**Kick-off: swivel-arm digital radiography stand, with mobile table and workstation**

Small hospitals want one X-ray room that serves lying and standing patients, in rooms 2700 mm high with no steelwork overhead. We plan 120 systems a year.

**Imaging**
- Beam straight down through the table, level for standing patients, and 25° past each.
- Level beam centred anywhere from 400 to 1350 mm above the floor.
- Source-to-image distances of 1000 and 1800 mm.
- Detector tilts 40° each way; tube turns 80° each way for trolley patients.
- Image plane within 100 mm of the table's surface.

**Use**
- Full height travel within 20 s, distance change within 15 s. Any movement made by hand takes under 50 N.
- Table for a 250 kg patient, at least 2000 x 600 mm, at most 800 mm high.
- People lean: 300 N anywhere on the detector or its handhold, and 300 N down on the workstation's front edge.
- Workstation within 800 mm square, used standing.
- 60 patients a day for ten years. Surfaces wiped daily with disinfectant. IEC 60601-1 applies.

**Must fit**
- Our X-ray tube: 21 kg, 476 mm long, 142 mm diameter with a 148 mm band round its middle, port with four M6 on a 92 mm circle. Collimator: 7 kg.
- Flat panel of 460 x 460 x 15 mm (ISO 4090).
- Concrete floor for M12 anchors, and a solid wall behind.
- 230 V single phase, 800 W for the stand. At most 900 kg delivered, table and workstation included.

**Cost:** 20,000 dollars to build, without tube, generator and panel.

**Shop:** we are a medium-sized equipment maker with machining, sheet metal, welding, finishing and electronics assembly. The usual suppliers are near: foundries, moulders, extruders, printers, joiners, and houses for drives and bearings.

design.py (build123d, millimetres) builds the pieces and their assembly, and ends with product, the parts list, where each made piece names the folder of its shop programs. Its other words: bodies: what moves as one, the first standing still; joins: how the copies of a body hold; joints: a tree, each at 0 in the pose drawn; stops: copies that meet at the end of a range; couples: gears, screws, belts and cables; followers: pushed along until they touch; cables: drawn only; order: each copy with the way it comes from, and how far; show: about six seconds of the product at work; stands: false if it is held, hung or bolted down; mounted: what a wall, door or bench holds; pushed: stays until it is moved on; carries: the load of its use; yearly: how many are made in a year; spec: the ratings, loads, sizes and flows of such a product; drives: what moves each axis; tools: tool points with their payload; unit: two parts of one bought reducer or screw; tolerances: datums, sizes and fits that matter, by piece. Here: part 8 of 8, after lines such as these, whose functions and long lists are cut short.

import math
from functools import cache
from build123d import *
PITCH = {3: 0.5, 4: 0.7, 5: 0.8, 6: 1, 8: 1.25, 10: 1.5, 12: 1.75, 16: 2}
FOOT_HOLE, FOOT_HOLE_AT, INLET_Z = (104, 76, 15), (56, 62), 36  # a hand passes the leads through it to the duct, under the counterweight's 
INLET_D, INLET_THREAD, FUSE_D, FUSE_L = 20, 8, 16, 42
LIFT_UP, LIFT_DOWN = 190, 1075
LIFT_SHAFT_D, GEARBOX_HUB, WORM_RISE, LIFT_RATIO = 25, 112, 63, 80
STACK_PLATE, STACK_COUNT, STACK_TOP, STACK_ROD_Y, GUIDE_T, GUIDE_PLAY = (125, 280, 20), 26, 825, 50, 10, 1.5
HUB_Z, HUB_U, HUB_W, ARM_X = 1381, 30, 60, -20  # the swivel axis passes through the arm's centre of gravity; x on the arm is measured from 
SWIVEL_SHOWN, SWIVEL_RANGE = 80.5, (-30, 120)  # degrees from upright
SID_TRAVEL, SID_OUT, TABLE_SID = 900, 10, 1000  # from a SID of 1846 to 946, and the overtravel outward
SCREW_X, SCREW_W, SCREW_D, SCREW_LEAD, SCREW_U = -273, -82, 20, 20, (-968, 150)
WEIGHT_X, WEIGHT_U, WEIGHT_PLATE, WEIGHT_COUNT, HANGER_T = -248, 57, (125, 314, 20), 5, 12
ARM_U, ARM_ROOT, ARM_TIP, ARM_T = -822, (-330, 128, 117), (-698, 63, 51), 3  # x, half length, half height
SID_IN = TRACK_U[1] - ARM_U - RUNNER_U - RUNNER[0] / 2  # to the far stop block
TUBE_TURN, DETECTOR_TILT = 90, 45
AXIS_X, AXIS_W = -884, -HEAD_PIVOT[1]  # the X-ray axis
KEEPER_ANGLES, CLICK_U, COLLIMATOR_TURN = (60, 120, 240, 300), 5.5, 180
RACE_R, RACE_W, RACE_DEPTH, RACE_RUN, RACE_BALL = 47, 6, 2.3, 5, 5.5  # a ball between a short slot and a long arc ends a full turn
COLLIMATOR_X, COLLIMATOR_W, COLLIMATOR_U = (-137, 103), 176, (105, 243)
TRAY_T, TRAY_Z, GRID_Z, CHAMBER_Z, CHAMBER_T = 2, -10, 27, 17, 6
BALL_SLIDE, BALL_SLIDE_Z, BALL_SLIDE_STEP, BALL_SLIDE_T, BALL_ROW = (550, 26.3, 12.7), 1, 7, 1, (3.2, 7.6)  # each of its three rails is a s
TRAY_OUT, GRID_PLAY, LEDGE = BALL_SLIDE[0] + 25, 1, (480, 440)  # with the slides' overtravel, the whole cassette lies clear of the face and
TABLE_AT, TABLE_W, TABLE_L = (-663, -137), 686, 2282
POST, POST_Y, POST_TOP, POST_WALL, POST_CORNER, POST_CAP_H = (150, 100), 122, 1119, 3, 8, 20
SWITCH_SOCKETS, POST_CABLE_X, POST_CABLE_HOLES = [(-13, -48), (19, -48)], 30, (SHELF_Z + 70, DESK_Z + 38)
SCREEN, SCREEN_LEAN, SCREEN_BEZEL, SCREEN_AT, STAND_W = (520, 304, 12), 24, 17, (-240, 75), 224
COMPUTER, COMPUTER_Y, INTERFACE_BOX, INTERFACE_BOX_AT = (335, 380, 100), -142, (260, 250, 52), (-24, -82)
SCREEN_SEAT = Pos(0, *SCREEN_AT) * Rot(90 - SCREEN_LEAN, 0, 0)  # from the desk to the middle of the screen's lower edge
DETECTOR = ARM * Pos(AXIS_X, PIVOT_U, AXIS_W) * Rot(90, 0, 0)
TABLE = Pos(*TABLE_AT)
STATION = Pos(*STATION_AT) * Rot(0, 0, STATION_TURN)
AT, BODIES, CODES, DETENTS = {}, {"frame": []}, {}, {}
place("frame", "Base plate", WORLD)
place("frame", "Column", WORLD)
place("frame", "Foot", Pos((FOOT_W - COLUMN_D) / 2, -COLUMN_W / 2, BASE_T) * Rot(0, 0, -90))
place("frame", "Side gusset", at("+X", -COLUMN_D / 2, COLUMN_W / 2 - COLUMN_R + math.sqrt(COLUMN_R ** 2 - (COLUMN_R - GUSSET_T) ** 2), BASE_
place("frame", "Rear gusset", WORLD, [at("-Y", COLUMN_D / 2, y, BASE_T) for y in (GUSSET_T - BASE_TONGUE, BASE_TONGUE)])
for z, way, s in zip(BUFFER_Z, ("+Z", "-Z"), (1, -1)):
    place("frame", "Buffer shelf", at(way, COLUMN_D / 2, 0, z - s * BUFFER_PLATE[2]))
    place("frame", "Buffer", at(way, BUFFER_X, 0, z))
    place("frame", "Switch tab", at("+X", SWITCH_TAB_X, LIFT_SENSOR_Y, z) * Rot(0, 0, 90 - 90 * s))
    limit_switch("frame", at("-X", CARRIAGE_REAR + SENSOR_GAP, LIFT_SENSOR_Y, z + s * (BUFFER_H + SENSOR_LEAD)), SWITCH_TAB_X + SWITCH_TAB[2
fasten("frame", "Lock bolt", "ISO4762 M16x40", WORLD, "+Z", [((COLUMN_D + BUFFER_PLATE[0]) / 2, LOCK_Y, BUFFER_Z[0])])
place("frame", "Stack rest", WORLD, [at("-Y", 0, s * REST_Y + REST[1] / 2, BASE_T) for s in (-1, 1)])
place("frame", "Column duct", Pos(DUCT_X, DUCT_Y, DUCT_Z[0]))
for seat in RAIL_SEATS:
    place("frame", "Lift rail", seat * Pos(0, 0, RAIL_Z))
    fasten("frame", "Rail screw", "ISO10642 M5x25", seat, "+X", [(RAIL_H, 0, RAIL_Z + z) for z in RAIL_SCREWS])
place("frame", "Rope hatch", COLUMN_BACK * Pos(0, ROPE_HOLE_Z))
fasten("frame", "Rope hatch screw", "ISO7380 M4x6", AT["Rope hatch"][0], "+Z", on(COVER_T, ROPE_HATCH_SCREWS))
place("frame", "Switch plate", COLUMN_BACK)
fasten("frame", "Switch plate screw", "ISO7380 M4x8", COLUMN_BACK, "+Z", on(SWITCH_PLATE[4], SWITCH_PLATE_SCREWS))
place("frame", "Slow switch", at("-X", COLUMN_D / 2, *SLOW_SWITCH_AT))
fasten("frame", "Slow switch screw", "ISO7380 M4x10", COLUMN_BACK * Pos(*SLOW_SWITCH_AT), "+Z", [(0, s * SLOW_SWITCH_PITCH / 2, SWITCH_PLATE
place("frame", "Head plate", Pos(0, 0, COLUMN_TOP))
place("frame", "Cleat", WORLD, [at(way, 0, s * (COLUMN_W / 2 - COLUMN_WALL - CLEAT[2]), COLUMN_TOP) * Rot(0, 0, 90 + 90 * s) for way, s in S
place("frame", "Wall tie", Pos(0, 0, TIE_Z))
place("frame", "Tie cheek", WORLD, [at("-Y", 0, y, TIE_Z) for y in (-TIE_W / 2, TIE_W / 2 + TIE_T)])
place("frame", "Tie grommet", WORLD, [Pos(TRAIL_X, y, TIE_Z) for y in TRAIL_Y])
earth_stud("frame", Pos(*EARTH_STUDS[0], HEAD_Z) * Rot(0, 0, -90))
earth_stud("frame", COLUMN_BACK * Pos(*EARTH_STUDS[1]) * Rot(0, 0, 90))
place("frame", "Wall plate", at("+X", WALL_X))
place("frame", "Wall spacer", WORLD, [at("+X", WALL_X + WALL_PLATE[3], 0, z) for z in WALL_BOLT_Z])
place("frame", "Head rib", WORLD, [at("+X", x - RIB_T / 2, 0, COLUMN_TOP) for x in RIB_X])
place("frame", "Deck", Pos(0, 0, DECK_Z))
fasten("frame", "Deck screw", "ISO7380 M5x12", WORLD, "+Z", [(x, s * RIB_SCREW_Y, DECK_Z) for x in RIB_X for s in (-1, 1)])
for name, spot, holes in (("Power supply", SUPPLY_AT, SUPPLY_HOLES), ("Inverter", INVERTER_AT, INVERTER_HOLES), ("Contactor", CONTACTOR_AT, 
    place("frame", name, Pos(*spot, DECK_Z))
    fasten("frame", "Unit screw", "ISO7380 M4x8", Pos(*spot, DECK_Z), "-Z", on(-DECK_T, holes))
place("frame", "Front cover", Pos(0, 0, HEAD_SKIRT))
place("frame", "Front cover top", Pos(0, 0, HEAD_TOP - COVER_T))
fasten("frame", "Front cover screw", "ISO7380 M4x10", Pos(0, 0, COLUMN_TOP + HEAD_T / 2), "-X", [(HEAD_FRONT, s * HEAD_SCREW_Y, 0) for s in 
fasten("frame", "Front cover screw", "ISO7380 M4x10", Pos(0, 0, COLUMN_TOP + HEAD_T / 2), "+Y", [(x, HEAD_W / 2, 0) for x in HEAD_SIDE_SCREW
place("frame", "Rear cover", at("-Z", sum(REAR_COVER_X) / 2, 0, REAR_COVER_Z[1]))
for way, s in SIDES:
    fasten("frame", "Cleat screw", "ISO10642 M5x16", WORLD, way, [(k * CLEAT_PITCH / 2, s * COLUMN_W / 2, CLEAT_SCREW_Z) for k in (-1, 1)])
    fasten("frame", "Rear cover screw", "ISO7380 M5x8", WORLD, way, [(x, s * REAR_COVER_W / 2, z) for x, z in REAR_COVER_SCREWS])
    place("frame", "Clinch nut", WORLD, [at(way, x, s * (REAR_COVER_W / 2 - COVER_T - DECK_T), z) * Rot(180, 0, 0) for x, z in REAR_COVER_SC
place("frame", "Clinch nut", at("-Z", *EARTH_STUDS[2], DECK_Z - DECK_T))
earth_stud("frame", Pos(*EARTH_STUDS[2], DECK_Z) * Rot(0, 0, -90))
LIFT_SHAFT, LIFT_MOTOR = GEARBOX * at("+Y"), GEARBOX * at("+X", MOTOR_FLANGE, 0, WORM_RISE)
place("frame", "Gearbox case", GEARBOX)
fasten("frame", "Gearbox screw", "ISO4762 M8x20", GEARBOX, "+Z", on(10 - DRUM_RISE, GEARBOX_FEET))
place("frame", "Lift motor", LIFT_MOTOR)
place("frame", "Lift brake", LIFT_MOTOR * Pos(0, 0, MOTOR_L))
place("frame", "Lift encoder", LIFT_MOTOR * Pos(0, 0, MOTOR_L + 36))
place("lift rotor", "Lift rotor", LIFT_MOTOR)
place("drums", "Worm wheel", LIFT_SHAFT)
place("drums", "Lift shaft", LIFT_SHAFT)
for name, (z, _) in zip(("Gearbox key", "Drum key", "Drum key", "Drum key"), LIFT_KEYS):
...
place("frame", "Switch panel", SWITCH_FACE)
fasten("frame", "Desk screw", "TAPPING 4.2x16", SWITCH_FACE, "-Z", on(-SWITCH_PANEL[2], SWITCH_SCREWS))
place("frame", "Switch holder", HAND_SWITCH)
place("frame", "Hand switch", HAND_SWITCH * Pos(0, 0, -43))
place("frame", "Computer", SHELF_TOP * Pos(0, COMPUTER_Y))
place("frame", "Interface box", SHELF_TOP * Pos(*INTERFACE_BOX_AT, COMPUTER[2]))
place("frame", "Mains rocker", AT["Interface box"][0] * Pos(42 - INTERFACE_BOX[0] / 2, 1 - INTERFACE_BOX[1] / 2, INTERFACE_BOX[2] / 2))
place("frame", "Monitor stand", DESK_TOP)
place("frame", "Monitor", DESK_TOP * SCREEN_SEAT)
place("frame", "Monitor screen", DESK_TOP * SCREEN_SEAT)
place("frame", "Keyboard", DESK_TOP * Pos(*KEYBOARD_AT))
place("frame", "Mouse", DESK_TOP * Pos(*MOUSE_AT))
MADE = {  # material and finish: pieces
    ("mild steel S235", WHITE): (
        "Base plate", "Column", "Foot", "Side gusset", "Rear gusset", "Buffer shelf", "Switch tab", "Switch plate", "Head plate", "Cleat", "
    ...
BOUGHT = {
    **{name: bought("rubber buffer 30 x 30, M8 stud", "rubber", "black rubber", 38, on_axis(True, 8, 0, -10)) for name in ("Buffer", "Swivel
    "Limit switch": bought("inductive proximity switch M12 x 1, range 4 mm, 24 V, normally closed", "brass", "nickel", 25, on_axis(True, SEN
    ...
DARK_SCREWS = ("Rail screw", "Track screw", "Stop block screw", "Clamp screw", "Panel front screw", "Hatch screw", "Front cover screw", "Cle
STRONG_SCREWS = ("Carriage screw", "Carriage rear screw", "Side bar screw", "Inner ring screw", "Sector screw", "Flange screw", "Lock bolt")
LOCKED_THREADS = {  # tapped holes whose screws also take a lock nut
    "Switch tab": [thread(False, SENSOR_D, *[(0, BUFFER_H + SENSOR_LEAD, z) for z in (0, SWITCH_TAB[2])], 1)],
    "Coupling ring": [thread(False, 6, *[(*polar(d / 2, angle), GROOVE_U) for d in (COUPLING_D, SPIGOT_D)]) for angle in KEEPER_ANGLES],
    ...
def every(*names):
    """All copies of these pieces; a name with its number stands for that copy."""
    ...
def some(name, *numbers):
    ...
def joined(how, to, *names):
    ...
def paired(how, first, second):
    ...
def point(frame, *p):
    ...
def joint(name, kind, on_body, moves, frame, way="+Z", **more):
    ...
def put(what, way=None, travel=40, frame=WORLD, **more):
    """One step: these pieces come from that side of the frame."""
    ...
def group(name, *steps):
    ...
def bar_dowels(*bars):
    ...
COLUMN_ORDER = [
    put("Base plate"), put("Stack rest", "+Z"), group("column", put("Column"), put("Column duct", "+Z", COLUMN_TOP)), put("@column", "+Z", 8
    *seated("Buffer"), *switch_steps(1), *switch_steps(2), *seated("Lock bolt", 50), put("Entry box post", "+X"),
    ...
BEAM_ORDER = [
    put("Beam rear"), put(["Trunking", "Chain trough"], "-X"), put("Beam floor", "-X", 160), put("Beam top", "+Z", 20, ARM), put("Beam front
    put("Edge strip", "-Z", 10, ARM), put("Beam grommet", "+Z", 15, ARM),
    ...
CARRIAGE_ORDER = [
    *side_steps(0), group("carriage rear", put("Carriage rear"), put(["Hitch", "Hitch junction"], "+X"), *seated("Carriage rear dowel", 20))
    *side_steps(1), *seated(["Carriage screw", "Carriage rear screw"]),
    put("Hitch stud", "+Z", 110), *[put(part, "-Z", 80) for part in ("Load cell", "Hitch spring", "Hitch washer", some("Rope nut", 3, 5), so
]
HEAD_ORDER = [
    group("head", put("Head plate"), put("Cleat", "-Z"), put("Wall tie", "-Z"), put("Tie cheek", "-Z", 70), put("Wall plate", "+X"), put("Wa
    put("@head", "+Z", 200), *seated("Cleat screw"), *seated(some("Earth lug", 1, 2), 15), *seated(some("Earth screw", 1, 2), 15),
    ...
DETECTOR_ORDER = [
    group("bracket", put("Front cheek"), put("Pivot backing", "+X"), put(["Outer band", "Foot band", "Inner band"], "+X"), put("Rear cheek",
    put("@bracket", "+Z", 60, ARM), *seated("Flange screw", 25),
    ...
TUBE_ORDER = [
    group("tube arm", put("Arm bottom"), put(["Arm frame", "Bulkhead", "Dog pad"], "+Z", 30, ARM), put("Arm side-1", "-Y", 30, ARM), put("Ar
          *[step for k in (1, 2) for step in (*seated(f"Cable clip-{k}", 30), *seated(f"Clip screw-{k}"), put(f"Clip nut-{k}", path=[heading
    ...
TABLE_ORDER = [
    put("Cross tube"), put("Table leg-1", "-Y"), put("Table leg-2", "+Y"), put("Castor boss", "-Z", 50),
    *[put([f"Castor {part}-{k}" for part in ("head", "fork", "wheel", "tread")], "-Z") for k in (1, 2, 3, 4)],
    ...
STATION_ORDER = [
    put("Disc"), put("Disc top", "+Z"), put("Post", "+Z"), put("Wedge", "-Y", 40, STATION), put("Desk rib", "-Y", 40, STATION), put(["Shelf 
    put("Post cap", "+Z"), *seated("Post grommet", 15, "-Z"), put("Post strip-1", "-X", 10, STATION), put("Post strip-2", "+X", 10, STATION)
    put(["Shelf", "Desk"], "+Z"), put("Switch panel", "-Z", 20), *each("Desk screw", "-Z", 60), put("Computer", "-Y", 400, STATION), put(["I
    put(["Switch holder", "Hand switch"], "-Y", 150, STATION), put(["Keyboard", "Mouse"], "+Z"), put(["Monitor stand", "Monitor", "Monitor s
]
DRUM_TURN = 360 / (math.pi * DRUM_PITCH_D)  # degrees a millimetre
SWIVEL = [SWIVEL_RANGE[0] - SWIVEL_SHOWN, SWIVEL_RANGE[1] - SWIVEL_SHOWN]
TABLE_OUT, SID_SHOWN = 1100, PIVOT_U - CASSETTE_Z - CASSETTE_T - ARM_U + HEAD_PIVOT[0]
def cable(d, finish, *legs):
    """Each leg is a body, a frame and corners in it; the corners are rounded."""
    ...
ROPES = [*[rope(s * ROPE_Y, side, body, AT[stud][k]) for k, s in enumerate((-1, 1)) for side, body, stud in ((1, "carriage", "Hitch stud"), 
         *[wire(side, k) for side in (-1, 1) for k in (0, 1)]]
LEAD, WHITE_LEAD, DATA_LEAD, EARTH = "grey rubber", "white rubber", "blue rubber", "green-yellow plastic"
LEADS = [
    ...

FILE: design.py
    cable(5, WHITE_LEAD, ("frame", HAND_SWITCH, (0, 0, -91), (4, 0, -124), (24, 14, -148), (42, 30, -128), (26, 52, -26), (8, 110, -12), (-330, 330, -12)),
          ("frame", AT["Interface box"][0], *[(-120, INTERFACE_BOX[1] / 2 + y, z) for y, z in ((40, 126), (40, 26), (0, 26))])),
    cable(5, LEAD, ("frame", STATION, (0, INTERFACE_BOX_AT[1] + INTERFACE_BOX[1] / 2, 858), (0, 85, 858), (0, 85, 800), (0, COMPUTER_Y + COMPUTER[1] / 2, 800))),
    cable(6, DATA_LEAD, ("frame", STATION, (0, POST_Y + POST[1] - INLET_THREAD, INLET_Z), (0, 170, INLET_Z), *[(x, y, POST_CABLE_HOLES[0] - 4) for x, y in ((POST_CABLE_X - 4, 170), (POST_CABLE_X - 4, COMPUTER_Y + COMPUTER[1] / 2))])),
    cable(7, LEAD, ("frame", STATION, *[(POST_CABLE_X, y, POST_CABLE_HOLES[k]) for y, k in ((COMPUTER_Y + COMPUTER[1] / 2, 0), (170, 0), (170, 1), (-40, 1))]),
          ("frame", DESK_TOP * SCREEN_SEAT, (POST_CABLE_X, 200, -90), (POST_CABLE_X, 200, -SCREEN[2] - 16))),
]

product = {
    "name": "Swivel-arm digital radiography stand with mobile table and workstation",
    "yearly": 120,
    "pieces": {
        **{name: {"folder": name.lower().replace(" ", "_"), "material": material, "finish": finish, **({"threads": LOCKED_THREADS[name]} if name in LOCKED_THREADS else {})} for (material, finish), names in MADE.items() for name in names},
        **BOUGHT,
        **{name: {"bought": code, "finish": "blackened steel" if name in DARK_SCREWS + STRONG_SCREWS else "stainless steel"} for name, code in CODES.items()},
    },
    "bodies": BODIES,
    "joins": [
        *joined("weld", "Base plate", "Column", "Foot", "Side gusset", "Rear gusset", "Stack rest"), *joined("weld", "Column", "Foot", "Rear gusset", "Buffer shelf", "Column duct"), *paired("weld", "Switch tab", "Buffer shelf"), *joined("press", "Deck", "Clinch nut"), *joined("press", "Entry box", "Entry nut"),
        *joined("weld", "Head plate", "Cleat", "Wall tie"), *joined("weld", "Wall tie", "Wall plate", "Head rib", "Tie cheek"), *joined("weld", "Wall plate", "Wall spacer"),
        *joined("weld", "Carriage rear", "Hitch"), *joined("glue", "Carriage rear", "Hitch junction"), *joined("weld", "Beam rear", "Trunking", "Chain trough"),
        *[j for k in (1, 2) for how in ("press", "glue") for j in joined(how, f"Bearing block-{k}", *some("Sheave axle", 2 * k - 1, 2 * k))],  # with retaining compound
        *joined("weld", "Front cover", "Front cover top"), *[j for how in ("press", "glue") for j in (*joined(how, "Carriage front", "Carriage dowel"), *joined(how, "Carriage rear", "Carriage rear dowel"))],  # with retaining compound
        *joined("weld", "Brake sector", "Sector lug"), *[j for k, bar in enumerate(every("Roller bar"), 1) for how in ("press", "glue") for j in joined(how, bar, *bar_dowels(k))],  # with retaining compound
        *joined("weld", "Hub strut", "Hub ring", "Beam rear"), *joined("weld", "Yoke", "Yoke lug"), *[j for how in ("press", "glue") for j in joined(how, "Dog pad", "Dog dowel")],  # with retaining compound
        *joined("weld", "Beam rear", "Beam floor", "Beam top", "Hub ring", "Caliper seat", "Lid lug-3", "Lid lug-4"), *joined("weld", "Beam front", "Beam floor", "Beam top", "Lid lug-1", "Lid lug-2"),
        *joined("glue", "Beam front", "Edge strip"), *joined("weld", "Weight foot", "Wire anchor"), *paired("glue", "Sheave", "Sheave bearing outer ring"), *joined("weld", "Arm bottom", "Dog pad"),
        *[j for side in every("Arm side") for j in joined("weld", side, "Arm top", "Arm bottom", "Arm frame", "Bulkhead")],
        *[[f"Stop pin-{k}", f"{shaft} shaft-1", how] for k, shaft in ((1, "Tube"), (2, "Detector")) for how in ("press", "glue")],  # driven in with retaining compound
        *joined("clamp", "Tube housing", "Saddle", "Clamp cap"),
        *joined("press", "Tube housing", "Tube stator", "Tube anode", "Tube cathode"), *joined("glue", "Tube housing", "Tube window"),  # the tube's maker seals and screws these in
        *[[block, every(to)[0], "glue"] for block, to in zip(every("Junction block"), ("Slide plate", "Panel back", "Detector pan"))], *joined("glue", "Panel shell", "Angle dial"), *joined("snap", "Panel shell", "Hole plug"),
        *[j for cheek_ in ("Front cheek", "Rear cheek") for j in joined("weld", cheek_, "Outer band", "Foot band", "Inner band", "Bracket flange")], *joined("weld", "Front cheek", "Pivot box"),
        *joined("weld", "Pivot backing", "Front cheek", "Outer band", "Foot band", "Inner band"),
        *joined("weld", "Detector pan", "Root wall"), *joined("weld", "Root wall", "Detector hub", "Neck rim", "Neck plate", "Neck web"), *joined("weld", "Neck rim", "Neck plate", "Neck web", "Detector hub"),
        *joined("glue", "Detector pan", "Detector face"), *joined("glue", "Face core", "Detector face", "Face skin"), *joined("glue", "Root wall", "Catch magnet"), *joined("glue", "Grid ledge", "Grid frame", "Grid"), *joined("press", "Grab rail", "Grab rail plug"),
        *joined("glue", "Panel tray", "Strike-1"), *joined("glue", "Grid frame", "Strike-2"), *joined("press", "Panel tray", "Tray nut"), *joined("press", "Detector pan", "Pan nut"),
        *joined("glue", "Root wall", "Root bush"), *joined("glue", "Grab rail", "Grab rail bush"),
        *joined("glue", "Grip front-1", "Grip button-1", "Grip button-2"), *joined("glue", "Grip front-2", "Grip button-3", "Grip button-4"),
        *joined("weld", "Cross tube", "Table leg"), *joined("weld", "Table leg-1", "Castor boss-1", "Castor boss-2"), *joined("weld", "Table leg-2", "Castor boss-3", "Castor boss-4"),
        *joined("weld", "End bar-1", "End cap-1", "End cap-3"), *joined("weld", "End bar-2", "End cap-2", "End cap-4"),
        *joined("weld", "Disc top", "Disc", "Post", "Wedge-1"), *joined("weld", "Post", "Wedge"), *joined("weld", "Wedge-2", "Shelf frame"), *joined("weld", "Desk frame", "Wedge-3"),
        *[j for k, frame in enumerate(("Shelf frame", "Desk frame"), 1) for to in ("Post", f"Wedge-{k + 1}", frame) for j in joined("weld", to, *some("Desk rib", 2 * k - 1, 2 * k))],
        *joined("press", "Post", "Post cap"), *joined("glue", "Post", "Post strip"), *joined("glue", "Switch panel", "Switch holder"),
        *joined("rests", "Shelf", "Computer"), *joined("rests", "Computer", "Interface box"), *joined("rests", "Desk", "Monitor stand", "Keyboard", "Mouse"),
    ],
    "joints": [
        joint("lift", "slide", "frame", "carriage", HUB, (0, 1, 0), range=[-LIFT_DOWN, LIFT_UP]),
        joint("swivel", "hinge", "carriage", "beam", HUB, range=SWIVEL, holds_by=["Caliper pad-1", "Brake sector-1"]),
        joint("SID", "slide", "beam", "tube slide", BEAM_FACE * Pos(ARM_U, 0), "+X", range=[-SID_OUT, SID_IN]),
        joint("tube turn", "hinge", "tube slide", "tube", TUBE_PIVOT, "-Z", range=[-TUBE_TURN, TUBE_TURN], holds_by=["Brake body-1", "Brake rotor-1"]),
        joint("collimator turn", "hinge", "tube", "collimator", PORT_FACE, range=[-COLLIMATOR_TURN, COLLIMATOR_TURN], holds_by=["Keeper screw-1", "Collimator-1"]),
        joint("stop ball", "slide", "tube", "stop ball", AT["Stop ball"][0], "+Y", range=[-RACE_RUN, RACE_RUN]),
        *[joint(name, "slide", body, name, face, range=stroke) for name, (body, face, stroke) in DETENTS.items()],
        joint("detector tilt", "hinge", "beam", "detector", DETECTOR_PIVOT, "-Z", range=[-DETECTOR_TILT, DETECTOR_TILT], holds_by=["Clamp plate-1", "Detector shaft-1"], after={"tilt lock": 90}),
        joint("tilt lock", "screw", "beam", "tilt lever", AT["Tilt lever"][0], pitch=PITCH[8], range=[0, 180]),  # half a turn frees the clamp; it would unscrew further
        joint("drums", "hinge", "frame", "drums", LIFT_SHAFT),
        joint("lift rotor", "hinge", "frame", "lift rotor", LIFT_MOTOR),
        joint("counterweight", "slide", "frame", "counterweight", Pos(0, 0, STACK_TOP), range=[-LIFT_UP, LIFT_DOWN]),
        *[joint(f"roller {k}", "hinge", "carriage", f"roller {k}", roller) for k, roller in enumerate(ROLLERS, 1)],
        joint("spindle", "hinge", "beam", "spindle", SPINDLE),
        joint("SID motor shaft", "hinge", "beam", "SID motor shaft", SID_MOTOR, "-Z"),
        joint("balance weight", "slide", "beam", "balance weight", CEILING * Pos(WEIGHT_U, 0), "+X", range=[-SID_IN, SID_OUT]),
        *[joint(f"sheave {k}", "hinge", "beam", f"sheave {k}", sheave) for k, sheave in enumerate(SHEAVES, 1)],
        *[joint(f"middle rail {k}", "slide", "detector", f"middle rail {k}", rail, "-X", range=[0, TRAY_OUT / 2]) for k, rail in enumerate(AT["Slide middle rail"], 1)],
        joint("panel tray", "slide", "middle rail 1", "panel tray", DETECTOR * Pos(0, 0, BALL_SLIDE_Z), "-X", range=[0, TRAY_OUT / 2]),
        *[joint(f"latch {k}", "hinge", "panel tray", f"latch {k}", latch, holds_by=[f"Latch washer-{k}", f"Cassette latch-{k}"]) for k, latch in enumerate(LATCHES, 1)],
        joint("cassette", "slide", "panel tray", "cassette", AT["Flat panel"][0], range=[0, 80], comes_out=True, lifts_off=True, after={**dict.fromkeys(("middle rail 1", "middle rail 2", "panel tray"), TRAY_OUT / 2), "latch 1": 90, "latch 2": 90}),
        joint("grid", "slide", "detector", "grid", DETECTOR * Pos(0, 0, GRID_Z), "-X", range=[0, 700], comes_out=True),
        joint("table", "slide", "frame", "table", TABLE, "-X", range=[0, TABLE_OUT], loose=True),  # it rolls any way on its castors
        *[joint(f"fork {k}", "hinge", "table", f"fork {k}", castor) for k, castor in enumerate(CASTORS, 1)],
        *[joint(f"wheel {k}", "hinge", f"fork {k}", f"wheel {k}", wheel) for k, wheel in enumerate(WHEELS, 1)],
    ],
    "stops": [
        {"joint": "lift", "at": -LIFT_DOWN, "between": ["Carriage rear-1", "Buffer-1"]}, {"joint": "lift", "at": LIFT_UP, "between": ["Carriage rear-1", "Buffer-2"]},
        *[{"joint": "swivel", "at": end, "between": ["Caliper-1", f"Swivel buffer-{k}"]} for k, end in enumerate(SWIVEL, 1)],
        {"joint": "SID", "at": -SID_OUT, "between": ["Dog-1", "Beam floor-1"]}, {"joint": "SID", "at": SID_IN, "between": ["Runner-2", "Stop block-2"]},
        *[{"joint": "tube turn", "at": s * TUBE_TURN, "between": ["Stop pin-1", "Bulkhead-1"]} for s in (-1, 1)],
        *[{"joint": "detector tilt", "at": s * DETECTOR_TILT, "between": ["Stop pin-2", "Front cheek-1"]} for s in (-1, 1)],
        *[{"joint": "stop ball", "at": s * RACE_RUN, "between": ["Stop ball-1", "Coupling ring-1"]} for s in (-1, 1)],  # and through the ball, the collimator
        {"joint": "panel tray", "at": 0, "between": ["Strike-1", "Catch magnet-1"]}, {"joint": "panel tray", "at": TRAY_OUT / 2, "between": ["Slide inner rail-1", "Slide middle rail-1"]},
        *[{"joint": f"middle rail {k}", "at": TRAY_OUT / 2, "between": [f"Slide middle rail-{k}", f"Slide outer rail-{k}"]} for k in (1, 2)],
    ],
    "followers": [
        *[{"joint": name, "between": pair, "toward": 1} for name, pair in zip(DETENTS, (["Index ball-1", "Brake sector-1"], ["Index ball-2", "Tube shaft-1"], ["Index ball-3", "Detector shaft-1"], ["Click ball-1", "Collimator-1"]))],
        {"joint": "stop ball", "between": ["Stop ball-1", "Collimator-1"], "pushed": True},
    ],
    "couples": [
        {"follows": "drums", "drive": "lift", "ratio": -DRUM_TURN, "cable": True},
        {"follows": "counterweight", "drive": "drums", "ratio": 1 / DRUM_TURN, "cable": True},
        {"follows": "lift rotor", "drive": "drums", "ratio": LIFT_RATIO, "between": ["Lift rotor-1", "Worm wheel-1"], "unit": True},
        *[{"follows": f"roller {k + 1}", "drive": "lift", "between": [f"Roller outer ring-{k + 1}", f"Lift rail-{k // 4 + 1}"], "friction": True} for k in range(len(ROLLERS))],
        {"follows": "spindle", "drive": "SID", "ratio": -360 / SCREW_LEAD, "between": ["Ball screw-1", "Ball nut-1"], "unit": True},
        {"follows": "SID motor shaft", "drive": "spindle", "between": ["Motor pulley-1", "Spindle pulley-1"], "belt": "Belt-1"},
        {"follows": "balance weight", "drive": "SID", "ratio": -1, "cable": True},
    ],
    "drives": [
        {"joint": "lift", "by": ["Lift motor-1", "Lift rotor-1"], "rated": 1900, "peak": 2800, "speed": 90, "brake": True},
        {"joint": "SID", "by": ["SID motor-1", "SID motor shaft-1"], "rated": 600, "peak": 1200, "speed": 87, "brake": True},
    ],
    "tools": [{"on": "Collimator-1", "at": point(RAYS, 0, 0, COLLIMATOR_U[1]), "payload_kg": 1}],  # filters and cones on the collimator
    "cables": ROPES + LEADS,

    "order": [*COLUMN_ORDER, group("beam", *BEAM_ORDER), put("@beam", "-X", 100), *CARRIAGE_ORDER, *HEAD_ORDER, *DETECTOR_ORDER, *TUBE_ORDER,
              group("table", *TABLE_ORDER), put("@table", "-X", TABLE_OUT), group("workstation", *STATION_ORDER), put("@workstation", "+Z", 100)],
    "show": [
        {"move": {"table": TABLE_OUT, "lift": LIFT_UP, "SID": 40}, "seconds": 1.2},
        {"move": {"swivel": -SWIVEL_SHOWN, "SID": SID_SHOWN - TABLE_SID}, "seconds": 2},
        {"move": {"table": TABLE_AT[0] - ARM_X - AXIS_X, "collimator turn": 90}, "seconds": 1.2},
        {"move": {"tube turn": 20, "collimator turn": 0, "lift": LIFT_UP - 100}, "seconds": 0.8},
        {"move": {"table": TABLE_OUT, "tube turn": 0}, "seconds": 1},
        {"move": {"swivel": 90 - SWIVEL_SHOWN, "SID": 100, "lift": -200, "tilt lock": 90}, "seconds": 2},
        {"move": {"detector tilt": 30}, "seconds": 0.8},
    ],
    "tolerances": {"together": [  # bolted up square before coating, drilled and reamed as one for their dowels, marked and kept as a set
        ["Carriage side", "Carriage front"], ["Carriage side", "Carriage rear"], ["Carriage side", "Roller bar"], ["Roller bar", "Carriage front"],
        ["Dog", "Arm bottom"], ["Dog", "Dog pad"], ["Arm bottom", "Dog pad"],
    ]},
    "carries": [{"on": ["Table top-1"], "newtons": 2450}],
    "stands": False,
    "mounted": ["Base plate-1"],  # the wall plate is bolted to the wall as well
    "spec": {"grams": 810000, "volts": 230, "watts": 800},  # the mass is an estimate: 425 kg of stand, 190 of balance weights, 125 of table and 70 of workstation
}
